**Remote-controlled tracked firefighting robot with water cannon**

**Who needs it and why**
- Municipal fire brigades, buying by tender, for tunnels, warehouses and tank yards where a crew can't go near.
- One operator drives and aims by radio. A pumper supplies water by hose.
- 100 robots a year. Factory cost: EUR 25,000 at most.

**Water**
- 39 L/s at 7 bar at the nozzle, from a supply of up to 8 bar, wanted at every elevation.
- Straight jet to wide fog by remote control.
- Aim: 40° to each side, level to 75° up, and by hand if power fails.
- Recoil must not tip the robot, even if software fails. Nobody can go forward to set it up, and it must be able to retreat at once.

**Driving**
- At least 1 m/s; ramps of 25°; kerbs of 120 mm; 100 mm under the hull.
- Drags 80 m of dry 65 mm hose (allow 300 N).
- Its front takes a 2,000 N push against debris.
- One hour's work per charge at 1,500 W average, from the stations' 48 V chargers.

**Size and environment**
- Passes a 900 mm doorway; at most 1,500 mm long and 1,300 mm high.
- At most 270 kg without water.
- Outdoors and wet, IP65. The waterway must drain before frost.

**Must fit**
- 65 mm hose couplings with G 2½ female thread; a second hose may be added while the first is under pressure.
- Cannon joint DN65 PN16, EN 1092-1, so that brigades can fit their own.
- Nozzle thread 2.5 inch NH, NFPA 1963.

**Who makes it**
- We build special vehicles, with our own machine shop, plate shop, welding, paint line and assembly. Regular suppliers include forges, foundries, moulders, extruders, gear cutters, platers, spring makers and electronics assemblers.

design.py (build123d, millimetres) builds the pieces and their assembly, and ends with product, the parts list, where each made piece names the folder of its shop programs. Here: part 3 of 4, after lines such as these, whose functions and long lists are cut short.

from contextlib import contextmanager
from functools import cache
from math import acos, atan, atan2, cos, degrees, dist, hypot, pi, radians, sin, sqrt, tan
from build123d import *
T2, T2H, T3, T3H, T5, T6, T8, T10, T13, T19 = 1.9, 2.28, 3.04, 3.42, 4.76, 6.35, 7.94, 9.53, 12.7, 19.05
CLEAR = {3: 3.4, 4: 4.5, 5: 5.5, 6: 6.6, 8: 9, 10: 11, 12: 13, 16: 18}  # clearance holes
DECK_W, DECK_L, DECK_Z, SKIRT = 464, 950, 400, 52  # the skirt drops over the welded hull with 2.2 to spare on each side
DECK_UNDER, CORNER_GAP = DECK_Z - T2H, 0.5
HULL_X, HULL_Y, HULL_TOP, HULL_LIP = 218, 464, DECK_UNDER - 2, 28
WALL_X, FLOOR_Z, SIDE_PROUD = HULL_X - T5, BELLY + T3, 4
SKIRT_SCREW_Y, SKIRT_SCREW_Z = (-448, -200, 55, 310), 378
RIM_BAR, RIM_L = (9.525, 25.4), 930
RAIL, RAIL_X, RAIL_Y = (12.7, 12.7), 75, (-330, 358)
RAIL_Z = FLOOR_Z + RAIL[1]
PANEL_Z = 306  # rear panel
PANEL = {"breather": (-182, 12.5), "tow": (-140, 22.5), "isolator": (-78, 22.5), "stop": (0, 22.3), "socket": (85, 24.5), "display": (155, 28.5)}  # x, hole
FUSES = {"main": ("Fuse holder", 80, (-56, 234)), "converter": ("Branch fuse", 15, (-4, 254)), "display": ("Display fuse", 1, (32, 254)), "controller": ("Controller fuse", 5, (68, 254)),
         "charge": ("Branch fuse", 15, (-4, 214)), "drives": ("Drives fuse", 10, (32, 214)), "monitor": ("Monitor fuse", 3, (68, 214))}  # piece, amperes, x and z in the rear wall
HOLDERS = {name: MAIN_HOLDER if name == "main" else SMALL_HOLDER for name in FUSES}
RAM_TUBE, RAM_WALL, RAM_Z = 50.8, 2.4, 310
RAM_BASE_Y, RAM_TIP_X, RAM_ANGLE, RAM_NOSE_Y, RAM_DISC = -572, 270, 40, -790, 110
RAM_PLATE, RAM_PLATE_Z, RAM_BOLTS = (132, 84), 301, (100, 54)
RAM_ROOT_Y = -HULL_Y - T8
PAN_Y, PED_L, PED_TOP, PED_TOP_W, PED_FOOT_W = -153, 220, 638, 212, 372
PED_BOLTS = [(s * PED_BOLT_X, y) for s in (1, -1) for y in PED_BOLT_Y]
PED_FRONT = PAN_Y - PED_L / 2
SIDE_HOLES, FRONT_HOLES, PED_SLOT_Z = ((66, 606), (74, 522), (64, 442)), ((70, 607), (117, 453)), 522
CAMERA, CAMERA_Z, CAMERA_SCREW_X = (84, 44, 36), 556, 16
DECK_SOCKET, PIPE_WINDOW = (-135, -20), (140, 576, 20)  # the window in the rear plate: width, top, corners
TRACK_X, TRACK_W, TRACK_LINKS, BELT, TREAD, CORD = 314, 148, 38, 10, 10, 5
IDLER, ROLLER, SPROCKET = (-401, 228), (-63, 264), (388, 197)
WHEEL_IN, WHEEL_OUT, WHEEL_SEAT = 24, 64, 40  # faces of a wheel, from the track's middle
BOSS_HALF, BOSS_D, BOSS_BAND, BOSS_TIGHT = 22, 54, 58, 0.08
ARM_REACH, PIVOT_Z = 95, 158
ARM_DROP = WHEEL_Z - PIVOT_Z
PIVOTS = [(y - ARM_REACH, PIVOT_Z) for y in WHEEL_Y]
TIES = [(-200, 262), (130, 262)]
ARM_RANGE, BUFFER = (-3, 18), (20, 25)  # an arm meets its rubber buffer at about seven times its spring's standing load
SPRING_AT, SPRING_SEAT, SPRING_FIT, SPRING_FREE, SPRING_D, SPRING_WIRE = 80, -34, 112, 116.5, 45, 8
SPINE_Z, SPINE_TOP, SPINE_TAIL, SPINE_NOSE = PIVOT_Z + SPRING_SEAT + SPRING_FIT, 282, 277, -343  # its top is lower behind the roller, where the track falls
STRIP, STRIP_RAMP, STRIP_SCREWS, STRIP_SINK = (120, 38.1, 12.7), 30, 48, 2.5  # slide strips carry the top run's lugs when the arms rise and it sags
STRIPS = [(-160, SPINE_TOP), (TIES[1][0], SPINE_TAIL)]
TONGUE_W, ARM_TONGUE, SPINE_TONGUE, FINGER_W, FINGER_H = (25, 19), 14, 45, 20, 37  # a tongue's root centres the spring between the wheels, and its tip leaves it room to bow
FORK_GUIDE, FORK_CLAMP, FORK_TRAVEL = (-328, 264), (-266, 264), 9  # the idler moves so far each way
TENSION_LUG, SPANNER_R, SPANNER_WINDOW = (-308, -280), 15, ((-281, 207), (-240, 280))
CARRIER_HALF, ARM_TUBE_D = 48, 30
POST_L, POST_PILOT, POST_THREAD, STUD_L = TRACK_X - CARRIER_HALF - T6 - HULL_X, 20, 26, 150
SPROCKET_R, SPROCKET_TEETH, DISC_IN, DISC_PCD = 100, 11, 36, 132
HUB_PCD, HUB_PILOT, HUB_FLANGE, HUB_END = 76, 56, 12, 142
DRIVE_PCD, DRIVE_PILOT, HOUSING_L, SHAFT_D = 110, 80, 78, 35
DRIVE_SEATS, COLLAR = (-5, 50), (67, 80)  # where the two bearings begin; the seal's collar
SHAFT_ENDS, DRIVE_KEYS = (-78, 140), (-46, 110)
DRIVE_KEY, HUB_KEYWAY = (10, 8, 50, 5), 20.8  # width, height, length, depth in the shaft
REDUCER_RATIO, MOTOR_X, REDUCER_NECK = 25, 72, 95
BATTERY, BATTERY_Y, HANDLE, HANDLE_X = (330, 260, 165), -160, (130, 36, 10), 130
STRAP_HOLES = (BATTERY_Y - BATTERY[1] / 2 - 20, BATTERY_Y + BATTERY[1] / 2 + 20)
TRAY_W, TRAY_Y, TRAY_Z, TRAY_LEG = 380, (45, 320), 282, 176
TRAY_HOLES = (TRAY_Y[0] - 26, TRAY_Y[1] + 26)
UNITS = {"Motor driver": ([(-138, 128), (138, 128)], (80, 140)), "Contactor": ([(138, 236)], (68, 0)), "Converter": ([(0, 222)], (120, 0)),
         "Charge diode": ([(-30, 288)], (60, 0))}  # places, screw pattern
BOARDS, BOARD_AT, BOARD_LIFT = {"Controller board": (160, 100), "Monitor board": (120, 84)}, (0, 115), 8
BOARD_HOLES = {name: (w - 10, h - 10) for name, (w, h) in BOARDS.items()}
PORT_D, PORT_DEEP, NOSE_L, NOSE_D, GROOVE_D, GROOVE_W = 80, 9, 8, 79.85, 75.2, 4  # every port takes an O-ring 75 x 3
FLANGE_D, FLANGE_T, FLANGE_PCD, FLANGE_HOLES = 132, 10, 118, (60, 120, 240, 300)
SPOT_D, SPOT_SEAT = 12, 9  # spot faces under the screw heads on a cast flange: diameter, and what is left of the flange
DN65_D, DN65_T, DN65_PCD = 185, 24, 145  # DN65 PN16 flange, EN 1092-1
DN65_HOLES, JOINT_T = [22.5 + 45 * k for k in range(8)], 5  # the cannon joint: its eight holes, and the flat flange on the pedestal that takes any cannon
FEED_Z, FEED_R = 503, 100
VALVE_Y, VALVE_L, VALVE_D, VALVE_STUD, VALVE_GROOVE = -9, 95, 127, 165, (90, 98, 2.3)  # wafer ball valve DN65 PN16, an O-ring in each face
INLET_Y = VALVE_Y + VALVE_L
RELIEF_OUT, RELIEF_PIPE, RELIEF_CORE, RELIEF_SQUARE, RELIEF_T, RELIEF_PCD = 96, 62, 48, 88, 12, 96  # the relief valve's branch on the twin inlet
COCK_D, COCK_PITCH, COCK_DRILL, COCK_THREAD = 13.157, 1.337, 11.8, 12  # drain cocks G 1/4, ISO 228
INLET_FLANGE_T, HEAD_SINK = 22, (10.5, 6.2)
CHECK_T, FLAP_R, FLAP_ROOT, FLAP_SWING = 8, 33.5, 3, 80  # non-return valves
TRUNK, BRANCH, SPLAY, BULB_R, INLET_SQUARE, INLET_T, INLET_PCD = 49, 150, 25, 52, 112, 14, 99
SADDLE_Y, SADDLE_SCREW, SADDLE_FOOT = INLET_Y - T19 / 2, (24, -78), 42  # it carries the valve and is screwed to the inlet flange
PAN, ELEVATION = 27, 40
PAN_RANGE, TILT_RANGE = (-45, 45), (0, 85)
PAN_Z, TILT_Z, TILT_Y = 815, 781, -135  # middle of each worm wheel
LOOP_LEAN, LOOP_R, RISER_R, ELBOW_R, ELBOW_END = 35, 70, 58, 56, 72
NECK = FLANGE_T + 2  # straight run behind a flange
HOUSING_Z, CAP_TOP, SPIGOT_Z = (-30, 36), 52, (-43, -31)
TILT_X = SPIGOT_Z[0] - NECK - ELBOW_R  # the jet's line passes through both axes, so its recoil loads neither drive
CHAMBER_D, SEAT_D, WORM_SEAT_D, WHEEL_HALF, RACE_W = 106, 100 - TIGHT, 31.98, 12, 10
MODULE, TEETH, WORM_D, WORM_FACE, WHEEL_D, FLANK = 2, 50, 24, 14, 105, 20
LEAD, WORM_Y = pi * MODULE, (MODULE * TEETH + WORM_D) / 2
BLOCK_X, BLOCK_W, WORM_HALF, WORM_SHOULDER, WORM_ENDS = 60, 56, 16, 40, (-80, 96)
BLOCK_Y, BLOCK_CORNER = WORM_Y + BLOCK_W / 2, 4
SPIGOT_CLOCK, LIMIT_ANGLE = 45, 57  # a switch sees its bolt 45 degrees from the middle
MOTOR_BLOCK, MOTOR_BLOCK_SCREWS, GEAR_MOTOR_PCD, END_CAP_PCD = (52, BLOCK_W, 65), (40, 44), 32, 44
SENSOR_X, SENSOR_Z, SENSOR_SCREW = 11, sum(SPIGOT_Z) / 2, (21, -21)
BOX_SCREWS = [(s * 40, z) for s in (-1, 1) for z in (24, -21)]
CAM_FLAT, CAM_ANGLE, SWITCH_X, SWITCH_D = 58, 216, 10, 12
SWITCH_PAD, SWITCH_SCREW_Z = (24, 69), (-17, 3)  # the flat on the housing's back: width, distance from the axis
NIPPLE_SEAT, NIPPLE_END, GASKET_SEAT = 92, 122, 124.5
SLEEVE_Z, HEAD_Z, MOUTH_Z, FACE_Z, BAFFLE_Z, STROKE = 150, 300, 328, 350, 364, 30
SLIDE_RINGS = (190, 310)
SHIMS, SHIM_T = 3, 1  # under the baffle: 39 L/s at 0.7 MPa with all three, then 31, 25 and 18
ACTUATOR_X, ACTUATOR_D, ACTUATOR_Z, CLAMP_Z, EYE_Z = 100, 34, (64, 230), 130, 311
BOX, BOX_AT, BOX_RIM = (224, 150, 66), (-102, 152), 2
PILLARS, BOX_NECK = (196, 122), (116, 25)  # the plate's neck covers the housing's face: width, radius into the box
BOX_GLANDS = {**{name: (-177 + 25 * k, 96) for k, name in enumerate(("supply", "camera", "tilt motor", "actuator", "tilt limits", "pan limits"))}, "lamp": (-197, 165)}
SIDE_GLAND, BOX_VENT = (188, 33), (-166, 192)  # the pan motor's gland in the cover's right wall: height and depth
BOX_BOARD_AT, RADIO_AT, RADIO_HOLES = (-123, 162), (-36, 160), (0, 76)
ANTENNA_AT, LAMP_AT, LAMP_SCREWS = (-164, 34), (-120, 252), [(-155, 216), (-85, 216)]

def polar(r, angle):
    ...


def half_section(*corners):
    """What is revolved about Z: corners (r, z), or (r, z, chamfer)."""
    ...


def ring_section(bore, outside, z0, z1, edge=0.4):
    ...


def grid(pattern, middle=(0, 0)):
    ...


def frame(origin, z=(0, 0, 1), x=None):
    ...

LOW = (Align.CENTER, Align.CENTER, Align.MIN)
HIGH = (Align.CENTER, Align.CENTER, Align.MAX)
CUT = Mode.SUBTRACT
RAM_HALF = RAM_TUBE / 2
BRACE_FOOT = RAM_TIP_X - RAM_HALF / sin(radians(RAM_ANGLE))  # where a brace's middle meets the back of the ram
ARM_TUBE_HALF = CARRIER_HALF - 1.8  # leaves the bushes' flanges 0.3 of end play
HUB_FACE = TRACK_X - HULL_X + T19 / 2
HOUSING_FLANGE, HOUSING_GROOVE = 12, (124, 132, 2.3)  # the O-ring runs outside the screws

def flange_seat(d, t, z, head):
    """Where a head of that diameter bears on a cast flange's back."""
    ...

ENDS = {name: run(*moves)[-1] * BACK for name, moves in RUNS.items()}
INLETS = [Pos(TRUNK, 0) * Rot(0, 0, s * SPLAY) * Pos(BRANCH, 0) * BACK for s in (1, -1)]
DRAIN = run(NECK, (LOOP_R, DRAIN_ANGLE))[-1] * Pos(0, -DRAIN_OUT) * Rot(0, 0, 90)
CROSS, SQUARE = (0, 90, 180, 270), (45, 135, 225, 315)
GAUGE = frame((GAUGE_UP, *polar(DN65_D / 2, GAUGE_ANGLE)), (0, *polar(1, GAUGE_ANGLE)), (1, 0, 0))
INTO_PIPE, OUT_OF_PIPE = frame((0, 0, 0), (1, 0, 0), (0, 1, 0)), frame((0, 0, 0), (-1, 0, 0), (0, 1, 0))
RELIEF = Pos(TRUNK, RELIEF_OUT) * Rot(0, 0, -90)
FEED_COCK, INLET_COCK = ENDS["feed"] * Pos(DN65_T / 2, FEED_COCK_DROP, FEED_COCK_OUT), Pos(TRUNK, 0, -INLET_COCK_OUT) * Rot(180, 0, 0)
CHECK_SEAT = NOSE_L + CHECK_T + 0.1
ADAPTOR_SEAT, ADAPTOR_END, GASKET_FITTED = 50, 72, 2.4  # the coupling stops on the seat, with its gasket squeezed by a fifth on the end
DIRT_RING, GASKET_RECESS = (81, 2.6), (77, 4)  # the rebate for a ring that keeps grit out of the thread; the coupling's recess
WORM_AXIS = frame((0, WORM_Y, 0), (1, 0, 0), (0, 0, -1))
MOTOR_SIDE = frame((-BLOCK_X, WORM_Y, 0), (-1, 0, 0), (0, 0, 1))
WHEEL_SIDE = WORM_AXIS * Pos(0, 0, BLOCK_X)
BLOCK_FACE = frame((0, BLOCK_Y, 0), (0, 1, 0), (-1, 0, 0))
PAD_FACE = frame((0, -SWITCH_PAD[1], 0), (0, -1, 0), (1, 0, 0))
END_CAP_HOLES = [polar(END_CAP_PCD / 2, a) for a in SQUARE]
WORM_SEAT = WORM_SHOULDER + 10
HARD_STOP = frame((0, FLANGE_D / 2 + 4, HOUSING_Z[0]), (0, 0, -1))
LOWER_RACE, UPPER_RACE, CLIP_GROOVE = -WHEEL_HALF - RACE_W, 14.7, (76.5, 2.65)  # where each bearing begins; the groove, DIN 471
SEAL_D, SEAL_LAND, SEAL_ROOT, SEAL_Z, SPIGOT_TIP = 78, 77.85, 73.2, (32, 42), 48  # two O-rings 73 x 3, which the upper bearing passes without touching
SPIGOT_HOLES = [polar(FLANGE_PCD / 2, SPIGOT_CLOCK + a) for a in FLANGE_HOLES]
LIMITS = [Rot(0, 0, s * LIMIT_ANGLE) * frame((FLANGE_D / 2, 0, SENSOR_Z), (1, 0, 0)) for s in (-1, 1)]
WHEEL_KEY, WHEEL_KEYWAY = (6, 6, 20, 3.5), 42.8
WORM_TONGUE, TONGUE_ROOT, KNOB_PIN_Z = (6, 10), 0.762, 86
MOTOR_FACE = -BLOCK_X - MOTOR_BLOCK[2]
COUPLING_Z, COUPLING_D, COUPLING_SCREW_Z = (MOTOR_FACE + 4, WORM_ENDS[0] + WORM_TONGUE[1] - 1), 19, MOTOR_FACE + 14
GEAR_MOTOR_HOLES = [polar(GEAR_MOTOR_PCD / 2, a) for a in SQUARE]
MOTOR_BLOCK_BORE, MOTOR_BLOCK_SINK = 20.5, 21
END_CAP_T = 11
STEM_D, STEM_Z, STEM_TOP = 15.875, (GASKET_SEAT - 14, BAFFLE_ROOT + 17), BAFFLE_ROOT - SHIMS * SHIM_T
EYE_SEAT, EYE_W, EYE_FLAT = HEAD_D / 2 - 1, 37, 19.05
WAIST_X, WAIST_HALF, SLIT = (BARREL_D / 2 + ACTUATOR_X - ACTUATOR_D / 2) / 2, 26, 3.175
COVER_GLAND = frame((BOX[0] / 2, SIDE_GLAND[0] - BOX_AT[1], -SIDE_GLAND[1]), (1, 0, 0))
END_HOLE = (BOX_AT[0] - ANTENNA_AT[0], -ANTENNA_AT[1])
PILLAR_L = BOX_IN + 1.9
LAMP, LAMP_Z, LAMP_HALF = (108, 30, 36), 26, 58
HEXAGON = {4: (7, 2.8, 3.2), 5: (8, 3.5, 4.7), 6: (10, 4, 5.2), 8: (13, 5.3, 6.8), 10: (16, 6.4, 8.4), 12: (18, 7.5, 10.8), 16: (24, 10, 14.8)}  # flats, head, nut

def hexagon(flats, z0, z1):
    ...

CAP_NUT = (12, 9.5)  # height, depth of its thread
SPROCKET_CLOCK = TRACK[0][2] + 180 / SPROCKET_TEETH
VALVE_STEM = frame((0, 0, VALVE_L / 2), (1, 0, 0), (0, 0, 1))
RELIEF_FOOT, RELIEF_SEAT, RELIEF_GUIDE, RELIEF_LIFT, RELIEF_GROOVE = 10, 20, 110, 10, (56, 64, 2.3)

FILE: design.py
def make_relief_valve():
    """The water comes in along Z, lifts the poppet against the spring in the bonnet, and leaves by the spout toward +y."""
    r, spout = RELIEF_CORE / 2, frame((0, 0, 44), (0, 1, 0))
    with BuildPart() as valve:
        with BuildSketch():
            RectangleRounded(RELIEF_SQUARE - 2, RELIEF_SQUARE - 2, 10)
        extrude(amount=RELIEF_FOOT)
        revolve(half_section((0, 0), (37, 0), (37, 78, 3), (27, 78), (27, 126, 3), (0, 126)))
        add(hexagon(19, 124, 136))  # sets its pressure
        with Locations(spout):
            Cylinder(27, 52, align=LOW)
            Cylinder(22, 52, align=LOW, mode=CUT)
        revolve(half_section((0, 0), (r, 0), (r, RELIEF_SEAT), (32, RELIEF_SEAT), (32, 70), (6.1, 70), (6.1, RELIEF_GUIDE), (0, RELIEF_GUIDE)), mode=CUT)
        with BuildSketch():
            Circle(RELIEF_GROOVE[1] / 2)
            Circle(RELIEF_GROOVE[0] / 2, mode=CUT)
        extrude(amount=RELIEF_GROOVE[2], mode=CUT)
        with PolarLocations(RELIEF_PCD / 2, 4, 45):
            Hole(CLEAR[6] / 2)
    return valve.part


def make_relief_poppet():
    with BuildPart() as poppet:
        revolve(half_section((0, RELIEF_SEAT), (27, RELIEF_SEAT), (27, RELIEF_SEAT + 5, 1), (6, RELIEF_SEAT + 5), (6, RELIEF_GUIDE - RELIEF_LIFT, 1), (0, RELIEF_GUIDE - RELIEF_LIFT)))
    return poppet.part


COCK_L, COCK_MALE, COCK_FLATS, COCK_BORE, COCK_BALL, COCK_NECK = 42, 9, 20, 8, 11.2, 16.7


def make_drain_cock():
    """The water runs along X from its male thread; the handle's stem is Z."""
    with BuildPart() as cock:
        with Locations(Rot(0, 90, 0)):
            Cylinder(COCK_D / 2, COCK_L)
        chamfer(cock.edges().group_by(Axis.X)[0], 0.8)
        with BuildSketch(Plane.YZ.offset(COCK_MALE - COCK_L / 2)):
            Circle(COCK_FLATS / 2 - 0.5)
        extrude(amount=COCK_L - COCK_MALE - 1)
        for x, length in ((COCK_MALE - COCK_L / 2, 5), (COCK_L / 2, -11)):
            with BuildSketch(Plane.YZ.offset(x)):
                RegularPolygon(COCK_FLATS / 2, 6, major_radius=False)
            extrude(amount=length)
        Cylinder(5, COCK_NECK, align=LOW)
        with Locations(frame((COCK_L / 2, 0, 0), (1, 0, 0))):
            CounterBoreHole(COCK_BORE / 2, COCK_D / 2, COCK_MALE)
        Sphere(COCK_BALL / 2 + 0.15, mode=CUT)
        Cylinder(2.6, COCK_NECK, align=LOW, mode=CUT)
    return cock.part


def make_drain_cock_handle():
    with BuildPart() as handle:
        Sphere(COCK_BALL / 2)
        Cylinder(2.5, COCK_NECK + 1, align=LOW)
        Cylinder(COCK_BORE / 2, COCK_L, rotation=(90, 0, 0), mode=CUT)
        with BuildSketch(Plane.XY.offset(COCK_NECK + 0.3)):
            Circle(5)
            SlotOverall(24, 5.5, rotation=90)
        extrude(amount=10)
        fillet(handle.faces().sort_by(Axis.Z)[-1].edges(), 0.8)
    return handle.part


GAUGE_END = 52


def make_pressure_sensor():
    with BuildPart() as sensor:
        add(hexagon(17, 2, 10))
        revolve(half_section((0, -8), (5, -8, 0.6), (5, 3), (8.2, 3), (8.2, 40, 1), (6, 40), (6, GAUGE_END, 1), (0, GAUGE_END)))
    return sensor.part


def make_drain_plug():
    with BuildPart() as plug:
        add(hexagon(17, 2, 9))
        revolve(half_section((0, -12), (8, -12, 0.8), (8, 0), (10.5, 0), (10.5, 3), (0, 3)))
    return plug.part


GEAR_MOTOR_L = 123


def make_gear_motor():
    with BuildPart() as motor:
        revolve(half_section((4.1, 2.5), (12.5, 2.5, 0.4), (12.5, 0), (21, 0, 0.4), (21, -50), (20.4, -50), (20.4, -51), (21, -51), (21, -GEAR_MOTOR_L, 5), (0, -GEAR_MOTOR_L), (0, -8.1), (4.1, -8.1)))
        with Locations(GEAR_MOTOR_HOLES):
            Hole(2, 8)
    return motor.part


def make_gear_motor_shaft():
    with BuildPart() as shaft:
        revolve(half_section((0, -8), (3.99, -8), (3.99, 22, 0.4), (0, 22)))
        with Locations((7, 0, 22)):
            Box(8, 8, 16, align=HIGH, mode=CUT)
    return shaft.part


def make_handwheel():
    with BuildPart() as wheel:
        revolve(half_section((0, -8), (10, -8, 1), (10, 6), (27, 9, 2), (27, 21, 3), (0, 21)))
        with PolarLocations(32, 7):
            Hole(9)
        with Locations((0, 0, -8)):
            Cylinder(6, 19, align=LOW, mode=CUT)
        with Locations(Rot(0, 90, 0)):
            Hole(2)
    return wheel.part


def make_spring_pin(d, length):
    with BuildPart() as pin:
        revolve(ring_section(0.6 * d, d, -length / 2, length / 2, 0.3))
    return pin.part


SENSOR_REACH = BLOCK_Y + T5 - FLANGE_D / 2 - 5.5  # 0.7 from a limit bolt at the closest; the nuts set it


def make_limit_switch():
    with BuildPart() as switch:
        revolve(half_section((0, -SENSOR_REACH), (4, -SENSOR_REACH, 0.4), (4, 10), (3, 10), (3, 15), (0, 15)))
    return switch.part


PLUNGER_R, SWITCH_TAIL = 3, 38
PLUNGER_Z = sqrt((FLANGE_D / 2 + PLUNGER_R) ** 2 - SWITCH_X ** 2) - SWITCH_PAD[1]  # the middle of its dome, pressed in by the flange's rim


def make_elevation_switch():
    with BuildPart() as switch:
        revolve(half_section((0, PLUNGER_Z), (PLUNGER_R, PLUNGER_Z), (PLUNGER_R, 0), (SWITCH_D / 2, 0, 0.5), (SWITCH_D / 2, SWITCH_TAIL - 6), (4, SWITCH_TAIL - 6), (4, SWITCH_TAIL), (0, SWITCH_TAIL)))
        with Locations((0, 0, PLUNGER_Z)):
            Sphere(PLUNGER_R, arc_size2=0, align=HIGH)
    return switch.part


def make_actuator_case():
    """Its tail carries a knob, to set the pattern by hand."""
    z0, z1 = ACTUATOR_Z
    with BuildPart() as case:
        revolve(half_section((0, z0 - 26), (16, z0 - 26, 6), (16, z0 - 6, 4), (8, z0 - 6), (8, z0), (ACTUATOR_D / 2, z0, 3), (ACTUATOR_D / 2, z1 - 30, 2), (13, z1 - 30), (13, z1, 2), (7.1, z1), (7.1, z1 - 60), (0, z1 - 60)))
    return case.part


def make_actuator_rod():
    with BuildPart() as rod:
        revolve(half_section((0, ACTUATOR_Z[1] - 60), (7, ACTUATOR_Z[1] - 60), (7, EYE_Z), (0, EYE_Z)))
        with Locations(frame((EYE_SEAT - ACTUATOR_X, 0, EYE_Z), (1, 0, 0))):
            Cylinder(9, EYE_W, align=LOW)
            Hole(4.2)
    return rod.part


def make_antenna():
    with BuildPart() as antenna:
        revolve(half_section((0, -10), (4, -10), (4, 0), (7, 0), (7, 8, 1), (4.5, 10), (4, 36), (2.5, 42), (2.2, 87, 1), (0, 87)))
    return antenna.part


LAMP_ENDS = [frame((s * LAMP_HALF, 0, 0), (s, 0, 0)) for s in (-1, 1)]


def make_work_light():
    w, h, deep = LAMP
    with BuildPart() as lamp:
        Box(w, h - 4, deep)
        fillet(lamp.edges().filter_by(Axis.X), 5)
        with GridLocations(25.5, 0, 4, 1):
            with Locations((0, 3, 0)):
                Cylinder(12.5, deep + 2)
            with Locations((0, 4, deep / 2 + 1)):
                Cylinder(7, 2, align=HIGH, mode=CUT)  # lenses
        with Locations(LAMP_ENDS):
            Cylinder(9, 8, align=HIGH)
            Hole(3, 15)
    return lamp.part


# ---------------------------------------------------------------- where each copy sits, what carries it, and in which order it goes in
PLACES, BODIES, JOINS, JOINTS, COUPLES, STOPS, SPRINGS, DRIVES, ROLLING = {}, {"hull": []}, [], [], [], [], [], [], []
BENCH = [[]]
SCREWS = {  # standard, thread, length
    "Frame bolt": ("ISO4017", 12, 130), "Guide bolt": ("ISO4017", 8, 35), "Tension screw": ("ISO4017", 8, 110), "Shaft end bolt": ("ISO4017", 12, 25), "Ram bolt": ("ISO4017", 10, 35),
    "Flange bolt": ("ISO4017", 16, 60), "Strip screw": ("ISO10642", 6, 20), "Limit bolt": ("ISO4762", 5, 8), "Pedestal screw": ("ISO4762", 10, 25), "Set screw": ("ISO4026", 5, 6),
    **{f"Screw M{d}x{length}": ("ISO4762", d, length) for d, length in ((3, 6), (4, 8), (4, 12), (4, 18), (4, 50), (5, 12), (5, 16), (5, 20), (5, 75), (6, 16), (6, 20), (6, 25), (6, 35), (6, 45),
                                                                       (8, 16), (8, 30), (8, 40), (8, 50), (8, 110))}}
NOT_LOCKED = ("Guide bolt", "Tension screw", "Screw M8x110", "Screw M4x12")  # these have lock nuts; thread lock holds the others, and seals the tapped holes that go through
BONDED_SEALS = {5: (5.7, 9, 1), 8: (8.7, 14, 1), 10: (10.7, 16, 1.5)}  # bore, outside, thickness
WASHERS = {10: (10.5, 20, 2), 16: (17, 30, 3)}


def axis(place, way=(0, 0, 1)):
    return tuple(round(v, 6) for v in (place * Pos(way)).position - place.position)


def spot(place, point=(0, 0, 0)):
    return tuple(round(v, 4) for v in (place * Pos(point)).position)


def copy_of(name, place, body="hull"):
    PLACES.setdefault(name, []).append(place)
    copy = f"{name}-{len(PLACES[name])}"
    BODIES.setdefault(body, []).append(copy)
    return copy


def step(copies, way, travel, **how):
    BENCH[-1].append({"put": copies, **(how if "path" in how or "in_place" in how else {"from": way, "travel": travel, **how})})


def put(name, place, body="hull", way=(0, 0, 1), travel=60, join=None, **how):
    """One copy; it comes from the way given, in its own axes. join: (kind, copies)."""
    copy = copy_of(name, place, body)
    step([copy], axis(place, way), travel, **how)
    JOINS.extend([copy, other, join[0]] for other in (join or ())[1:])
    return copy


def screws(name, places, body="hull"):
    return [put(name, place, body, travel=SCREWS[name][2] + 2) for place in places]


def sealed_screws(name, places, body="hull"):
    """Screws through the skin of hull or box, each on a bonded seal."""
    d = SCREWS[name][1]
    for place in places:
        put(f"Bonded seal M{d}", place, body, travel=5)
    return screws(name, [place * Pos(0, 0, BONDED_SEALS[d][2]) for place in places], body)


def unit(parts, way, travel=60):
    """The parts (name, place, body) of one bought unit."""
    copies = [copy_of(*part) for part in parts]
    step(copies, way, travel)
    return copies


def bearing(name, place, outer, inner, way, travel=60, seat=None, shaft=None):
    """seat and shaft: the copies that its rings are pressed into and onto."""
    rings = unit([(f"{name} outer ring", place, outer), (f"{name} inner ring", place, inner)], axis(place, (0, 0, way)), travel)
    JOINS.extend([ring, other, "press"] for ring, other in zip(rings, (seat, shaft)) if other)
    return rings


@contextmanager
def group(name, way=(0, 0, 1), travel=100, **how):
    BENCH.append([])
    yield
    steps = BENCH.pop()
    BENCH[-1].append({"group": name, "steps": steps})
    step([f"@{name}"], way, travel, **how)


def hinge(name, on, place, body=None, **more):
    JOINTS.append({"name": name, "type": "hinge", "on": on, "moves": body or name, "at": spot(place), "axis": axis(place), **more})


def across(x, y=0.0, z=0.0, s=1):
    """A plane across the robot: its x is the robot's y, its z points to side s."""
    return frame((x, y, z), (s, 0, 0), (0, 1, 0))


FLIP, DOWN = Rot(180, 0, 0), (0, 0, -1)
SIDES = {"left": 1, "right": -1}
BOW = frame((0, -HULL_Y, RAM_PLATE_Z), (0, -1, 0), (1, 0, 0))


def fit_hull():
    with group("hull weldment"):  # MAG fillet welds
        floor = put("Hull floor", Location())
        for s in (-1, 1):
            put("Floor rail", Pos(s * RAIL_X, 0, RAIL_Z), travel=300, join=("weld", floor))
        walls = [put("Hull side", across(x), way=(0, 0, s), join=("weld", floor)) for s, x in ((1, WALL_X), (-1, -HULL_X))]
        put("Ram backing", BOW * Pos(0, 0, -T3 - T13), path=[(0, 60, 0), (0, 0, 200)], join=("weld", floor, *walls))
        for x, y in PED_BOLTS:
            put("Deck lug", Pos(x, y, HULL_TOP) * Rot(0, 0, 0 if x > 0 else 180), join=("weld", walls[x < 0]))
        for s, x, wall in zip((1, -1), (HULL_X, -HULL_X - RIM_BAR[0]), walls):
            put("Rim bar", across(x, 0, HULL_TOP - RIM_BAR[1] / 2), way=(0, 0, s), join=("weld", wall))
            for y, z in PIVOTS + TIES:
                put("Frame post", across(s * HULL_X, y, z, s), travel=20, join=("weld", wall))


def fit_station(name, middle, carrier, size):
    """Axle, bearings and twin wheels in a boss that is already there. Gives the tyres."""
    axle = put("Wheel axle", middle, name, travel=90)
    hinge(name, carrier, middle)
    tyres = []
    for k, half in enumerate((middle, middle * FLIP)):
        bearing("Wheel bearing", half * Pos(0, 0, BOSS_HALF - 14), carrier, name, 1, shaft=axle)
        with group(f"{name} disc {k + 1}", axis(half)):
            disc = put(f"{size} wheel", half, name)
            tyres.append(put(f"{size} tyre", half, name, join=("glue", disc)))
        put("Axle nut", half * Pos(0, 0, WHEEL_SEAT), name, travel=20)
    return tyres


def fit_tensioner(lane, s):
    """To tension the track: slacken the fork's nut and the lock nut, turn the cap nut clockwise, which screws it home on the tension screw and drives that against the idler's boss, and tighten both."""
    length = SCREWS["Tension screw"][2]
    head = lane * frame((IDLER[0] + (BOSS_BAND + BOSS_TIGHT) / 2 + HEXAGON[8][1], IDLER[1], 0), (-1, 0, 0), (0, 1, 0))
    screws("Tension screw", [head])
    tail = [axis(head, (0, 0, -1)), (s, 0, 0)]
    put("Tension lock nut", lane * frame((TENSION_LUG[1], IDLER[1], 0), (1, 0, 0), (0, 1, 0)), path=[tuple(25 * v for v in way) for way in tail])
    put("Tension cap nut", head * Pos(0, 0, CAP_NUT[1] - length) * FLIP, path=[tuple(far * v for v in way) for far, way in zip((11, 25), tail)])
    put("Idler fork", lane * Pos(0, 0, -T13 / 2 - T6), way=DOWN)
    put("Wheel boss", lane * Pos(IDLER))
    put("Idler fork", lane * Pos(0, 0, T13 / 2))
    for bolt, nut, at in (("Guide bolt", "Guide nut", FORK_GUIDE), ("Fork bolt", "Fork nut", FORK_CLAMP)):  # the guide is set to slide, and ends short of the idler's wheels
        put(bolt, across(s * (TRACK_X - T13 / 2 - T6), *at, -s), travel=45)
        put(nut, across(s * (TRACK_X + T13 / 2 + T6), *at, s), travel=20)

def fit_running_gear(side, s):
    """The frame is stacked on two studs; then each arm goes up into it with its spring, and is pinned by its bolt. Gives the wheels that the track turns: (joint, tyre)."""
    lane, out, face, wheels, raised = across(s * TRACK_X), (0, 0, s), s * (TRACK_X + CARRIER_HALF + T6), [], []
    for y, z in TIES:
        put("Frame stud", across(s * (HULL_X + POST_L - POST_THREAD + STUD_L), y, z, s), travel=40)
    put("Carrier", lane * Pos(0, 0, -s * (CARRIER_HALF + T6 / 2) - T6 / 2), way=out, travel=140)
    for y, z in TIES:
        put("Frame spacer", across(s * (TRACK_X - CARRIER_HALF), y, z, s), travel=130)
    with group(f"{side} spine with idler and roller", (s, 0, 0), 180):
        spine = put("Spine", lane)
        put("Wheel boss", lane * Pos(ROLLER), join=("press", spine))
        buffers = [put("Bump stop", Pos(s * TRACK_X, y + SPRING_AT, SPINE_Z - SPINE_TONGUE) * FLIP, travel=25) for y, _ in PIVOTS]
        for y, z in STRIPS:
            put("Slide strip", Pos(s * TRACK_X, y, z))
            screws("Strip screw", [Pos(*p, z + STRIP[2] - STRIP_SINK) for p in grid((0, STRIP_SCREWS), (s * TRACK_X, y))])
        fit_tensioner(lane, s)
        for name, at, size in ((f"{side} roller", ROLLER, "Road"), (f"{side} idler", IDLER, "Idler")):
            raised.append((name, fit_station(name, lane * Pos(at), "hull", size)[0]))
    for y, z in TIES:
        put("Frame spacer", across(s * (TRACK_X + T13 / 2), y, z, s), travel=70)
    put("Carrier", lane * Pos(0, 0, s * (CARRIER_HALF + T6 / 2) - T6 / 2), way=out, travel=40)
    for y, z in TIES:
        put("Frame nut", across(face, y, z, s), travel=20)
    for k, (y, z) in enumerate(PIVOTS, 1):
        body, pivot, seat = f"{side} arm {k}", lane * Pos(y, z), (s * TRACK_X, y + SPRING_AT, z + SPRING_SEAT)
        with group(f"{body} with wheel and spring", DOWN, 140):
            arm = put("Swing arm", pivot, body)
            tube = put("Arm tube", pivot, body, join=("weld", arm))  # a fillet on each side
            put("Wheel boss", pivot * Pos(ARM_REACH, ARM_DROP), body, join=("press", arm))
            for end in (pivot, pivot * FLIP):
                put("Pivot bush", end * Pos(0, 0, ARM_TUBE_HALF), body, travel=25, join=("press", tube))
            put("Pivot sleeve", pivot, travel=100)
            wheels.append((f"{side} wheel {k}", fit_station(f"{side} wheel {k}", pivot * Pos(ARM_REACH, ARM_DROP), body, "Road")[0]))
            spring = put("Suspension spring", Pos(seat), travel=40)
        screws("Frame bolt", [across(face, y, z, s)])
        hinge(body, "hull", pivot, range=ARM_RANGE)
        STOPS.extend({"joint": body, "at": end, "between": [arm, other]} for end, other in zip(ARM_RANGE, (spine, buffers[k - 1])))
        SPRINGS.append({"copy": spring, "from": ["hull", (*seat[:2], SPINE_Z)], "to": [body, seat]})
    return wheels + raised


def key_place(shaft, r, z, key):
    return shaft * frame((r - key[3], 0, z), (1, 0, 0), (0, 0, 1))


def fit_drive(side, s, wheels):
    body, rotor, wall = f"{side} sprocket", f"{side} rotor", across(s * HULL_X, *SPROCKET, s)
    shaft, reducer = wall * Rot(0, 0, s * SPROCKET_CLOCK), wall * Pos(0, 0, -T5)
    neck = reducer * frame((-REDUCER_NECK, 0, T5 - MOTOR_X), (-1, 0, 0), (0, 1, 0))
    with group(f"{side} gear motor", path=[(-s * 2, -18, 0), (0, 0, 300)]):
        _, output, quill = unit([("Reducer case", reducer, "hull"), ("Reducer output", shaft * Pos(0, 0, -T5), body), ("Reducer input", neck, rotor)], (0, 0, 1))
        motor = unit([("Drive motor", neck, "hull"), ("Drive motor rotor", neck, rotor)], axis(neck))
        screws("Screw M6x25", [neck * Pos(*polar(45, a), 10) for a in SQUARE])
    with group(f"{side} output shaft", (s, 0, 0), 140):
        housing = put("Drive housing", wall)
        put("Housing O-ring", wall * Pos(0, 0, HOUSING_GROOVE[2] - 1.5), way=DOWN, travel=20)
        rings = [bearing("Drive bearing", wall * Pos(0, 0, z), "hull", body, way, seat=housing)[1] for z, way in zip(DRIVE_SEATS, (-1, 1))]
        spindle = put("Drive shaft", shaft, body, travel=170, join=("press", *rings))
        put("Drive circlip", shaft * Pos(0, 0, DRIVE_SEATS[0] - 1.5), body, DOWN, 80, ("snap", spindle))
        put("Drive seal", wall * Pos(0, 0, HOUSING_L - 8.5), travel=80, join=("press", housing))
        for z in DRIVE_KEYS:
            put("Drive key", key_place(shaft, SHAFT_D / 2, z, DRIVE_KEY), body, travel=15)
    sealed_screws("Screw M8x30", [wall * Pos(*polar(DRIVE_PCD / 2, 60 * k), HOUSING_FLANGE) for k in range(6)])
    with group(f"{side} sprocket with its hub", (s, 0, 0), 120):
        put("Sprocket hub", shaft, body)
        middle, ties = shaft * Pos(0, 0, TRACK_X - HULL_X), [polar(DISC_PCD / 2, 30 + 60 * k) for k in range(6)]
        sprocket = put("Sprocket", middle, body, DOWN, 40)
        screws("Screw M8x30", [shaft * Pos(*polar(HUB_PCD / 2, 60 * k), HUB_FACE + HUB_FLANGE) for k in range(6)], body)
        for half in (middle, middle * FLIP):
            for p in ties:
                put("Sprocket spacer", half * Pos(p), body, travel=30)
            put("Sprocket disc", half * Pos(0, 0, DISC_IN), body, travel=30)
        screws("Screw M8x110", [middle * Pos(*p, DISC_IN + T13) for p in ties], body)
        for p in ties:
            put("Sprocket nut", middle * FLIP * Pos(*p, DISC_IN + T13), body, travel=20)
    put("Hub washer", shaft * Pos(0, 0, HUB_END), body)
    screws("Shaft end bolt", [shaft * Pos(0, 0, HUB_END + T5)], body)
    track = put("Rubber track", across(s * TRACK_X), in_place="wound")  # endless: it is slipped on with the idler drawn back and the outer wheel halves off
    hinge(f"{side} drive", "hull", across(s * HULL_X, *SPROCKET), body)
    hinge(rotor, "hull", neck)
    COUPLES.append({"follows": rotor, "drive": f"{side} drive", "ratio": s * REDUCER_RATIO, "between": [quill, output], "unit": True})
    COUPLES.extend({"follows": joint, "drive": f"{side} drive", "between": [tyre, sprocket], "belt": track} for joint, tyre in wheels)
    ROLLING.append((wheels[1][0], track))
    DRIVES.append({"joint": f"{side} drive", "by": motor, "rated": 72, "peak": 180, "speed": 720, "brake": True})  # 3.2 N m x 25 x 0.9


def fit_ram():
    with group("ram", (0, -1, 0)):  # MAG fillet welds
        stem = put("Ram stem", frame((0, RAM_ROOT_Y, RAM_Z), x=(0, -1, 0)))
        plate = put("Ram plate", BOW, way=DOWN, join=("weld", stem))
        for p in grid(RAM_BOLTS):
            put("Ram nut", BOW * Pos(*p, T8), travel=20, join=("weld", plate))
        for s in (1, -1):
            arm = put("Ram arm", frame((s * RAM_HALF, RAM_BASE_Y - RAM_HALF, RAM_Z), (0, 0, s), (s, 0, 0)), way=(1, 0, 0), join=("weld", stem))
            start = (s * RAM_HALF, RAM_BASE_Y - (BRACE_FOOT - RAM_HALF) * tan(radians(RAM_ANGLE)), RAM_Z)
            brace = put("Ram brace", frame(start, (0, 0, s), (s * cos(radians(RAM_ANGLE)), sin(radians(RAM_ANGLE)), 0)), way=(0, -1, 0), join=("weld", stem, arm))
            put("Ram cap", frame((s * BRACE_FOOT, RAM_BASE_Y, RAM_Z), (0, 1, 0), (-1, 0, 0)), travel=20, join=("weld", brace))
        put("Ram disc", frame((0, RAM_NOSE_Y, RAM_Z + 6), (0, -1, 0)), join=("weld", stem))
    for p in grid(RAM_BOLTS):  # from inside the open hull
        for name, z in (("Bonded seal M10", 0), ("Ram bolt", BONDED_SEALS[10][2])):
            put(name, BOW * Pos(*p, -T3 - T13 - z) * FLIP, path=[(0, 60, 0), (0, 0, 160)])


def fit_board(name, place, body):
    for p in grid(BOARD_HOLES[name]):
        put("Board standoff", place * Pos(p), body, travel=10)
    put(name, place * Pos(0, 0, BOARD_LIFT), body)
    screws("Screw M3x6", [place * Pos(*p, BOARD_LIFT + 1.6) for p in grid(BOARD_HOLES[name])], body)


def panel(name):
    return frame((PANEL[name][0], HULL_Y, PANEL_Z), (0, 1, 0), (1, 0, 0))


def fuse_place(name):
    x, z = FUSES[name][2]
    return frame((x, HULL_Y, z), (0, 1, 0), (1, 0, 0))


def fit_battery():
    with group("battery on its tray", travel=300):
        put("Battery tray", Pos(0, BATTERY_Y, RAIL_Z))
        put("Battery", Pos(0, BATTERY_Y, RAIL_Z + T2))
        for s in (-1, 1):
            pad = put("Battery pad", Pos(s * RAIL_X, BATTERY_Y, RAIL_Z + T2 + BATTERY[2]))  # self-adhesive
            put("Battery strap", Pos(s * RAIL_X, BATTERY_Y, RAIL_Z + T2), travel=180, join=("glue", pad))
    screws("Screw M6x16", [Pos(s * RAIL_X, y, RAIL_Z + T2 + T3) for s in (-1, 1) for y in STRAP_HOLES])


def fit_electrics():
    with group("electrics", travel=300):
        put("Electrics tray", Location())
        for name, (places, pattern) in UNITS.items():
            for at in places:
                put(name, Pos(*at, TRAY_Z))
                screws("Screw M4x8", [Pos(*p, TRAY_Z + 4) for p in grid(pattern, at)])
        fit_board("Controller board", Pos(*BOARD_AT, TRAY_Z), "hull")
    screws("Screw M6x16", [Pos(s * RAIL_X, y, RAIL_Z + T5) for s in (-1, 1) for y in TRAY_HOLES])
    for name, part, thread in (("breather", "Breather", 12), ("tow", "Towing socket", 22), ("isolator", "Isolator", 22), ("stop", "Emergency stop button", 22), ("socket", "Charging socket", 24), ("display", "Charge display", 28)):
        put(part, panel(name))
        put(f"Panel nut M{thread}", panel(name) * Pos(0, 0, -T3) * FLIP, travel=56)
    for name, (part, *_) in FUSES.items():  # each fuse is changed from outside, under a cap that unscrews by hand
        put(part, fuse_place(name), travel=70)
        put(f"Panel nut M{HOLDERS[name][1]}", fuse_place(name) * Pos(0, 0, -T3) * FLIP, travel=64)


SADDLE = frame((0, SADDLE_Y, FEED_Z), (0, -1, 0), (1, 0, 0))


def fit_deck():
    """To open the hull: pull the deck's plug, undo the saddle's two M8 and four M10, and sling off pedestal and monitor; then eight screws free the deck, which lifts aside on its slack lead."""
    put("Deck gasket", Pos(0, 0, HULL_TOP))
    for p in PED_BOLTS:
        put("Deck washer", Pos(*p, HULL_TOP), travel=10)  # lies in the gasket's eye and stops its squeeze at a third
    with group("deck"):
        put("Deck", Pos(0, 0, DECK_Z))
        put("Deck socket", Pos(*DECK_SOCKET, DECK_Z))
        put("Panel nut M24", Pos(*DECK_SOCKET, DECK_UNDER) * FLIP)
        put("Pipe saddle", SADDLE, way=(0, 1, 0))
        sealed_screws("Screw M8x16", [Pos(s * SADDLE_FOOT, SADDLE_Y, DECK_UNDER) * FLIP for s in (-1, 1)])
    for s in (1, -1):
        for y in SKIRT_SCREW_Y:
            put("Deck screw", across(s * (HULL_X + RIM_BAR[0]), y, SKIRT_SCREW_Z, s), travel=16)


PIPE_UP, PIPE_DOWN = frame((0, 0, 0), (0, 1, 0), (0, 0, 1)), frame((0, 0, 0), (0, -1, 0), (0, 0, -1))
PAN_SPIGOT = Pos(0, PAN_Y, PAN_Z) * Rot(0, 0, 90)
STAND = PAN_SPIGOT * Rot(0, 0, SPIGOT_CLOCK) * Pos(0, 0, PED_TOP + JOINT_T - PAN_Z) * PIPE_UP
FEED = frame((0, PAN_Y, PED_TOP - T3H), (1, 0, 0), DOWN)
VALVE = frame((0, VALVE_Y, FEED_Z), (0, 1, 0), (-1, 0, 0))
INLET_FLANGE = VALVE * Pos(0, 0, VALVE_L)
FORK = frame((0, INLET_Y + INLET_FLANGE_T, FEED_Z), x=(0, 1, 0))
FLAPS = [f"{side} flap {k}" for side in ("right", "left") for k in (1, 2)]
CAMERA_AT = frame((0, PED_FRONT, CAMERA_Z), (0, -1, 0), (1, 0, 0))


def spot_seats(pipe_at):
    return [pipe_at * Pos(SPOT_SEAT, *polar(FLANGE_PCD / 2, a)) * INTO_PIPE for a in FLANGE_HOLES]


def washer_seats(pipe_at, angles):
    return [pipe_at * Pos(flange_seat(DN65_D, DN65_T, z, WASHERS[16][1]), y, z) * INTO_PIPE for y, z in (polar(DN65_PCD / 2, a) for a in angles)]


def fit_cock(name, boss):
    """To drain the waterway: open both cocks, set the valve half open, and take out the loop's plug."""
    place = boss * frame((0, 0, COCK_L / 2 - COCK_MALE), (1, 0, 0), (0, 0, 1))
    cock = unit([("Drain cock", place, "hull"), ("Drain cock handle", place, name)], axis(boss), 12)
    hinge(name, "hull", place, range=(0, 90), holds_by=cock)


def o_ring(place, z, body, way=1):
    return put("Port O-ring", place * Pos(0, 0, z + GROOVE_W / 2), body, (0, 0, way), 30)


def fit_feed_pipe():
    """The valve and the elbow are stacked on four studs in the inlet's flange."""
    put("Twin inlet", FORK)
    fit_cock("inlet drain", FORK * INLET_COCK)
    branch, ahead = FORK * RELIEF * OUT_OF_PIPE, axis(VALVE, DOWN)
    with group("relief valve", axis(branch), 30):
        unit([("Relief valve", branch, "hull"), ("Relief poppet", branch, "relief")], axis(branch))
        JOINTS.append({"name": "relief", "type": "slide", "on": "hull", "moves": "relief", "at": spot(branch, (0, 0, RELIEF_SEAT)), "axis": axis(branch), "range": (0, RELIEF_LIFT), "holds_by": "load"})
        put("Relief O-ring", branch * Pos(0, 0, RELIEF_GROOVE[2] - 1.5), way=DOWN, travel=20)
    screws("Screw M6x20", [branch * Pos(*polar(RELIEF_PCD / 2, a), RELIEF_FOOT) for a in SQUARE])
    with group("inlet flange", ahead, 30):
        put("Inlet flange", INLET_FLANGE)
        o_ring(INLET_FLANGE, INLET_FLANGE_T + 2, "hull")
    screws("Screw M6x25", [INLET_FLANGE * Pos(*polar(FLANGE_PCD / 2, a), HEAD_SINK[1]) * FLIP for a in CROSS])
    for a in SQUARE:
        put("Valve stud", INLET_FLANGE * Pos(*polar(DN65_PCD / 2, a), INLET_FLANGE_T - 1 - VALVE_STUD) * FLIP, travel=25)
    middle = VALVE * Pos(0, 0, VALVE_L / 2)
    with group("water valve", ahead, VALVE_STUD):
        valve = unit([("Valve body", VALVE, "hull"), ("Valve ball", VALVE * VALVE_STEM, "valve"), ("Valve seat", middle, "hull"), ("Valve seat", middle * FLIP, "hull")], ahead)
        for end in (middle, middle * FLIP):
            put("Valve O-ring", end * Pos(0, 0, VALVE_L / 2 - VALVE_GROOVE[2] + 1.5), travel=20)
    hinge("valve", "hull", VALVE * VALVE_STEM, range=(0, 90))
    DRIVES.append({"joint": "valve", "by": valve[:2], "rated": 60, "peak": 75, "speed": 15})  # six seconds for the stroke, against water hammer
    with group("feed elbow", ahead, 60):
        put("Feed elbow", FEED)
        fit_cock("feed drain", FEED * FEED_COCK * Rot(0, 0, 180))
    for seat in washer_seats(FEED * ENDS["feed"], SQUARE):
        for name, z in (("Flange washer", 0), ("Valve nut", WASHERS[16][2])):
            put(name, seat * Pos(0, 0, z), path=[(0, z - 26, 0), (2 * seat.position.X, 0, 0)])  # from the side, past the bend


def fit_inlet(side, inlet):
    """Each leg has its own non-return valve, so that one hose feeds alone and a second can be coupled under pressure."""
    mouth = FORK * inlet * OUT_OF_PIPE
    seat = mouth * Pos(0, 0, -CHECK_SEAT) * FLIP
    flaps = {f"{side} flap {k + 1}": seat * Rot(0, 0, 180 * k) for k in (0, 1)}
    insert = unit([("Check valve seat", seat, "hull"), *[("Check valve flap", place, name) for name, place in flaps.items()]], axis(mouth))
    JOINS.append([insert[0], "Twin inlet-1", "press"])
    for name, place in flaps.items():
        hinge(name, "hull", place * frame((0, FLAP_ROOT + 1.5, 0), (1, 0, 0)), range=(0, FLAP_SWING), holds_by="load")
    with group(f"{side} inlet", axis(mouth)):
        put("Inlet adaptor", mouth)
        o_ring(mouth, -6, "hull", -1)
    screws("Screw M6x20", [mouth * Pos(*polar(INLET_PCD / 2, a), 10) for a in SQUARE])
    put("Dirt ring", mouth * Pos(0, 0, ADAPTOR_SEAT - DIRT_RING[1] / 2))
    with group(f"{side} coupling", axis(mouth), 40):
        put("Hose coupling", mouth * Pos(0, 0, ADAPTOR_SEAT))
        put("Coupling gasket", mouth * Pos(0, 0, ADAPTOR_END + GASKET_FITTED) * FLIP, travel=40)


def fit_pedestal():
    with group("pedestal with its pipe", travel=150):
        with group("pedestal weldment"):  # MAG fillet welds, inside
            hat = put("Pedestal", Pos(0, PAN_Y))
            put("Pedestal front", frame((0, PED_FRONT + T3H, 0), (0, -1, 0), (1, 0, 0)), join=("weld", hat))
            put("Pedestal rear", frame((0, PED_FRONT + PED_L, 0), (0, -1, 0), (1, 0, 0)), way=DOWN, join=("weld", hat))
        with group("feed pipe", DOWN, 280):
            fit_feed_pipe()
        with group("ferrule"):
            put("Pipe ferrule", Pos(0, PAN_Y, PED_TOP))
            o_ring(Pos(0, PAN_Y, PED_TOP), -T3H - 6, "hull", -1)
        with group("monitor stand", travel=60):
            put("Monitor stand", STAND, way=(1, 0, 0))
            put("Valve O-ring", STAND * INTO_PIPE * Pos(0, 0, VALVE_GROOVE[2] - 1.5), way=DOWN, travel=20)
        for seat in washer_seats(STAND, DN65_HOLES[::2]):
            put("Flange washer", seat, travel=20)
            screws("Flange bolt", [seat * Pos(0, 0, WASHERS[16][2])])
        put("Pressure sensor", STAND * GAUGE, travel=20)
    for p in PED_BOLTS:
        put("Pedestal washer", Pos(*p, DECK_Z + T3H), travel=10)
    screws("Pedestal screw", [Pos(*p, DECK_Z + T3H + WASHERS[10][2]) for p in PED_BOLTS])
    screws("Screw M8x40", [INLET_FLANGE * Pos(s * SADDLE_SCREW[0], SADDLE_SCREW[1], INLET_FLANGE_T) for s in (-1, 1)])
    for side, inlet in zip(("right", "left"), INLETS):
        fit_inlet(side, inlet)
    put("Deck plug", Pos(*DECK_SOCKET, DECK_Z), travel=20)
    put("Harness grommet", frame((-FRONT_HOLES[0][0], PED_FRONT + PED_L, FRONT_HOLES[0][1]), (0, 1, 0)), travel=12)
    put("Grommet", CAMERA_AT, travel=12)
    put("Camera bracket", CAMERA_AT)
    for s in (-1, 1):
        screws("Screw M4x12", [CAMERA_AT * Pos(s * CAMERA_SCREW_X, 0, T2)])
        put("Camera nut", CAMERA_AT * Pos(s * CAMERA_SCREW_X, 0, -T3H) * FLIP, path=[(0, 12, 0), (s * 38, 0, -40), (0, -90, 0)])  # through the slot beside it
    put("Camera", CAMERA_AT * Pos(0, 0, 8))
    screws("Screw M4x8", [CAMERA_AT * frame((s * (CAMERA[0] / 2 + T2), 0, 25), (s, 0, 0)) for s in (-1, 1)])


TURRET = Pos(0, PAN_Y, PAN_Z) * Rot(0, 0, PAN)
TILT_HOUSING = TURRET * frame((TILT_X, TILT_Y, TILT_Z - PAN_Z), (-1, 0, 0), DOWN)
TILT_CLOCK = 90 + ELEVATION - SPIGOT_CLOCK
RISER = TURRET * Rot(0, 0, 180) * Pos(0, 0, CAP_TOP) * PIPE_UP
LOOP = TILT_HOUSING * Rot(0, 0, 180 + LOOP_LEAN) * Pos(0, 0, CAP_TOP) * PIPE_UP
ELBOW = TILT_HOUSING * Rot(0, 0, TILT_CLOCK + SPIGOT_CLOCK) * Pos(0, 0, SPIGOT_Z[0]) * PIPE_DOWN
NOZZLE = ELBOW * frame((NECK + ELBOW_R, 0, 0), (0, 1, 0), (1, 0, 0))
BOX_PLATE = TURRET * frame((0, BLOCK_Y + T10, 0), (0, -1, 0), (1, 0, 0))
BOX_FRONT, BOX_INSIDE = BOX_PLATE * Pos(0, 0, T10), BOX_PLATE * FLIP
BOX_COVER = BOX_PLATE * Pos(*BOX_AT, -PILLAR_L - T2) * Rot(0, 180, 0)
SENSORS = [BLOCK_FACE * Pos(s * SENSOR_X, SENSOR_Z, T5) for s in (-1, 1)]
ELEVATION_SWITCHES = [TILT_HOUSING * PAD_FACE * Pos(s * SWITCH_X, SENSOR_Z) for s in (-1, 1)]


def inside(x, y, z=0.0):
    """A place on the back of the box's plate."""
    return BOX_INSIDE * Pos(x, -y, z)


def fit_swivel(name, at, clock, inner, ratio, speed):
    """The spigot, turned by clock, is screwed to its casting on the body inner; the housing goes over it to its place on the turret."""
    spigot, worm_body, line = at * Rot(0, 0, clock), f"{name} worm", at * WORM_AXIS
    turned = line * Rot(0, 0, TEETH * (clock - 90) - 90)
    with group(f"{name} spigot", axis(at), 30):
        tube = put("Swivel spigot", spigot, inner)
        o_ring(spigot, SPIGOT_Z[0] - 6, inner, -1)
        screws("Limit bolt", [spigot * place for place in LIMITS], inner)
    screws("Screw M6x16", [spigot * Pos(*p, SPIGOT_Z[1] - HEAD_SINK[1]) for p in SPIGOT_HOLES], inner)
    with group(f"{name} housing", axis(at), 100):
        housing = put("Swivel housing", at, "turret")
        put("Stop pin", at * HARD_STOP, "turret", travel=20, join=("press", housing))
        put("Grease nipple", at * BLOCK_FACE, "turret", travel=10)
        bearing("Worm bearing", line * Pos(0, 0, -WORM_SEAT), "turret", worm_body, 1, 130, seat=housing)
        bearing("Swivel bearing", at * Pos(0, 0, LOWER_RACE), "turret", inner, 1, 80, seat=housing)
    put("Wheel key", key_place(spigot, PORT_D / 2, 0, WHEEL_KEY), inner, path=[axis(spigot, (5, 0, 0)), axis(spigot, (0, 0, 70))])
    put("Worm wheel", spigot * FLIP, inner, DOWN, 70)
    wheel = put("Worm wheel", spigot, inner, travel=70)
    put("Swivel circlip", spigot * Pos(0, 0, WHEEL_HALF), inner, travel=45, join=("snap", tube))
    for z in SEAL_Z:  # they go on after wheel and circlip, so that no edge scrapes them
        put("Swivel O-ring", spigot * Pos(0, 0, z + GROOVE_W / 2), inner, travel=30)
    with group(f"{name} cap", axis(at)):  # the cap lies on the anvil while its bearing is pressed in; then both slide onto the spigot
        lid = put("Swivel cap", at, "turret")
        bearing("Swivel bearing", at * Pos(0, 0, UPPER_RACE), "turret", inner, -1, 30, seat=lid)
        o_ring(at, CAP_TOP + 2, "turret")
    worm = put("Worm", turned, worm_body, travel=150, lead=LEAD, at=spot(line))
    bearing("Worm bearing", line * Pos(0, 0, WORM_SHOULDER), "turret", worm_body, 1, 70, shaft=worm)
    with group(f"{name} worm cap", axis(line), 60):
        cap = put("Worm cap", at * WHEEL_SIDE, "turret")
        put("Worm seal", at * WHEEL_SIDE * Pos(0, 0, END_CAP_T - 7.5), "turret", join=("press", cap))
    screws("Screw M4x18", [at * WHEEL_SIDE * Pos(*p, END_CAP_T) for p in END_CAP_HOLES], "turret")
    knob = put("Handwheel", turned * Pos(0, 0, KNOB_PIN_Z), worm_body, travel=30)
    put("Handwheel pin", turned * Pos(0, 0, KNOB_PIN_Z) * Rot(0, 90, 0), worm_body, travel=30, join=("press", worm, knob))
    with group(f"{name} gear motor", axis(at * MOTOR_SIDE), 40):
        motor = unit([("Gear motor", line * Pos(0, 0, MOTOR_FACE), "turret"), ("Gear motor shaft", turned * Pos(0, 0, MOTOR_FACE), worm_body)], axis(line))
        put("Worm coupling", turned, worm_body, travel=30)
        screws("Set screw", [turned * frame((9, 0, COUPLING_SCREW_Z), (1, 0, 0))], worm_body)
        put("Motor block", at * MOTOR_SIDE, "turret", DOWN, 80)  # both its faces are set in flange sealant
        screws("Screw M4x50", [at * MOTOR_SIDE * Pos(*p, MOTOR_BLOCK_SINK) * FLIP for p in GEAR_MOTOR_HOLES], "turret")
    screws("Screw M5x75", [at * MOTOR_SIDE * Pos(*p, MOTOR_BLOCK[2]) for p in grid(MOTOR_BLOCK_SCREWS)], "turret")
    with group(f"{name} limit switches", axis(at * BLOCK_FACE), 40):
        put("Sensor plate", at * BLOCK_FACE, "turret")
        for place in SENSORS:
            put("Limit switch", at * place, "turret", travel=30)
            for nut in (place, place * Pos(0, 0, -T5) * FLIP):
                put("Limit switch nut", at * nut, "turret", travel=25)
    screws("Screw M6x16", [at * BLOCK_FACE * Pos(s * SENSOR_SCREW[0], SENSOR_SCREW[1], T5) for s in (-1, 1)], "turret")
    hinge(worm_body, "turret", line)
    COUPLES.append({"follows": worm_body, "drive": name, "ratio": ratio, "between": [worm, wheel]})
    DRIVES.append({"joint": name, "by": motor, "rated": 44, "peak": 52, "speed": speed})  # 2.2 N m x 50 x 0.4, 2.6 N m at 3.5 A; the seals ask 12 N m and the nozzle's weight 20; the worm locks itself


def fit_elevation_switches():
    """Each is screwed in until it closes at its angle, and locked."""
    put("Switch plate", TILT_HOUSING * PAD_FACE, "turret", travel=20)
    screws("Screw M5x16", [TILT_HOUSING * PAD_FACE * Pos(0, z, T6) for z in SWITCH_SCREW_Z], "turret")
    for place in ELEVATION_SWITCHES:
        put("Elevation switch", place, "turret", travel=15)
        put("Elevation switch nut", place * Pos(0, 0, T6) * Rot(0, 0, 30), "turret", travel=40)


def fit_nozzle():
    put("Nozzle gasket", NOZZLE * Pos(0, 0, NIPPLE_END), "nozzle")
    with group("nozzle barrel", axis(NOZZLE), 50):
        barrel = put("Nozzle barrel", NOZZLE, "nozzle")
        with group("nozzle stem", axis(NOZZLE, DOWN), 255):
            put("Nozzle spider", NOZZLE * Pos(0, 0, GASKET_SEAT), "nozzle")
            put("Nozzle stem", NOZZLE, "nozzle")
            put("Stem nut", NOZZLE * Pos(0, 0, GASKET_SEAT) * FLIP, "nozzle", travel=20)
        for z in SLIDE_RINGS:
            put("Sleeve O-ring", NOZZLE * Pos(0, 0, z + GROOVE_W / 2), "nozzle", travel=160)
        for k in range(SHIMS):
            put("Flow shim", NOZZLE * Pos(0, 0, STEM_TOP + k * SHIM_T), "nozzle", travel=25)
        put("Nozzle baffle", NOZZLE, "nozzle", travel=30)
    with group("pattern actuator", axis(NOZZLE), 260):
        clamp = put("Actuator clamp", NOZZLE * Pos(0, 0, CLAMP_Z), "nozzle")
        actuator = unit([("Pattern actuator", NOZZLE * Pos(ACTUATOR_X, 0), "nozzle"), ("Pattern actuator rod", NOZZLE * Pos(ACTUATOR_X, 0), "sleeve")], axis(NOZZLE), 90)
    put("Nozzle sleeve", NOZZLE, "sleeve", travel=230)
    screws("Screw M8x50", [NOZZLE * frame((EYE_SEAT + EYE_W, 0, EYE_Z), (1, 0, 0))], "sleeve")
    screws("Screw M6x45", [NOZZLE * frame((WAIST_X, WAIST_HALF, CLAMP_Z + T13 / 2), (0, 1, 0))], "nozzle")
    JOINS.extend([clamp, other, "clamp"] for other in (barrel, actuator[0]))
    JOINTS.append({"name": "pattern", "type": "slide", "on": "nozzle", "moves": "sleeve", "at": spot(NOZZLE, (0, 0, HEAD_Z)), "axis": axis(NOZZLE), "range": (0, STROKE)})
    DRIVES.append({"joint": "pattern", "by": actuator, "rated": 500, "peak": 600, "speed": 6})

def fit_control_box():
    with group("control box", axis(BOX_INSIDE), 60):
        put("Box plate", BOX_PLATE, "turret")
        for x, y in grid(PILLARS, BOX_AT):
            put("Box pillar", inside(x, y), "turret")
            sealed_screws("Screw M5x20", [BOX_FRONT * Pos(x, y)], "turret")
        for p in BOX_GLANDS.values():
            put("Cable gland", BOX_FRONT * Pos(p), "turret")
        put("Box vent", BOX_FRONT * Pos(BOX_VENT), "turret", travel=15)
        fit_board("Monitor board", inside(*BOX_BOARD_AT), "turret")
        put("Radio", inside(*RADIO_AT), "turret")
        screws("Screw M4x8", [inside(*p, 4) for p in grid(RADIO_HOLES, RADIO_AT)], "turret")
        put("Lamp bracket", BOX_FRONT, "turret")
        screws("Screw M4x8", [BOX_FRONT * Pos(*p, T3) for p in LAMP_SCREWS], "turret")
        put("Work light", BOX_FRONT * Pos(*LAMP_AT, LAMP_Z), "turret")
        screws("Screw M6x16", [BOX_FRONT * Pos(*LAMP_AT, LAMP_Z) * end * Pos(0, 0, T3) for end in LAMP_ENDS], "turret")
        put("Box gasket", inside(*BOX_AT), "turret", travel=80)
        with group("box cover", axis(BOX_INSIDE), 80):
            ends = [BOX_COVER * frame((0, y, 0), (0, -1, 0), (1, 0, 0)) for y in (BOX[1] / 2, T2 - BOX[1] / 2)]
            with group("cover weldment"):  # TIG, watertight, dressed flush
                cover = put("Box cover", BOX_COVER, "turret")
                for end, way in zip(ends, (-1, 1)):
                    put("Box end", end, "turret", (0, 0, way), 20, ("weld", cover))
            put("Cable gland", BOX_COVER * COVER_GLAND, "turret", travel=15)
            put("Gland nut", BOX_COVER * COVER_GLAND * Pos(0, 0, -T2) * FLIP, "turret", travel=15)
            for name, hole in (("Antenna", ends[0] * Pos(END_HOLE) * FLIP), ("Box drain", ends[1] * Pos(*END_HOLE, T2))):
                put("Bonded seal M8", hole, "turret", travel=5)
                put(name, hole * Pos(0, 0, BONDED_SEALS[8][2]), "turret", travel=15)
                put("Limit switch nut", hole * Pos(0, 0, -T2) * FLIP, "turret", travel=15)
        sealed_screws("Screw M5x12", [inside(*p, PILLAR_L + T2) for p in grid(PILLARS, BOX_AT)], "turret")
    screws("Screw M6x20", [inside(*p) for p in BOX_SCREWS], "turret")


def fit_monitor():
    hinge("pan", "hull", TURRET, "turret", range=[end - PAN for end in PAN_RANGE])
    hinge("tilt", "turret", TILT_HOUSING, "nozzle", range=[end - ELEVATION for end in TILT_RANGE])
    fit_swivel("pan", TURRET, 90 - PAN, "hull", -TEETH, 24)
    with group("loop with the tilt swivel"):
        with group("loop weldment"):
            riser = put("Riser", RISER, "turret")
            put("Waterway loop", LOOP, "turret", (1, 0, 0), join=("weld", riser))  # TIG, the bevel filled and capped by a fillet
        put("Drain plug", LOOP * DRAIN * OUT_OF_PIPE, "turret", travel=20)
        with group("tilt swivel", path=[axis(TILT_HOUSING, (0, 0, -12)), axis(TILT_HOUSING, (0, 200, 0))]):
            with group("outlet"):
                elbow = put("Outlet elbow", ELBOW, "nozzle")
                put("Nozzle nipple", NOZZLE, "nozzle", join=("weld", elbow))  # TIG
            fit_swivel("tilt", TILT_HOUSING, TILT_CLOCK, "nozzle", TEETH, 10)
            fit_elevation_switches()
        screws("Screw M6x35", spot_seats(LOOP), "turret")
    screws("Screw M6x35", spot_seats(RISER), "turret")
    fit_nozzle()
    fit_control_box()


def lay_out():
    fit_hull()
    fit_ram()
    wheels = {side: fit_running_gear(side, s) for side, s in SIDES.items()}
    for side, s in SIDES.items():
        fit_drive(side, s, wheels[side])
    fit_electrics()
    fit_battery()
    fit_deck()
    fit_pedestal()
    fit_monitor()


# ---------------------------------------------------------------- bill of materials
STEEL, C45, ALU, SHEET_ALU, CAST_ALU, STAINLESS = "mild steel S235", "steel C45", "aluminium 6061-T6", "aluminium 5052-H32", "aluminium A356", "stainless steel 304"
YELLOW, RED, BLACK, ZINC = "#f0dc1e paint", "#d81e1e paint", "#1c1c1e paint", "zinc steel"
ANODISED, RUBBER = "black anodised", "black rubber"
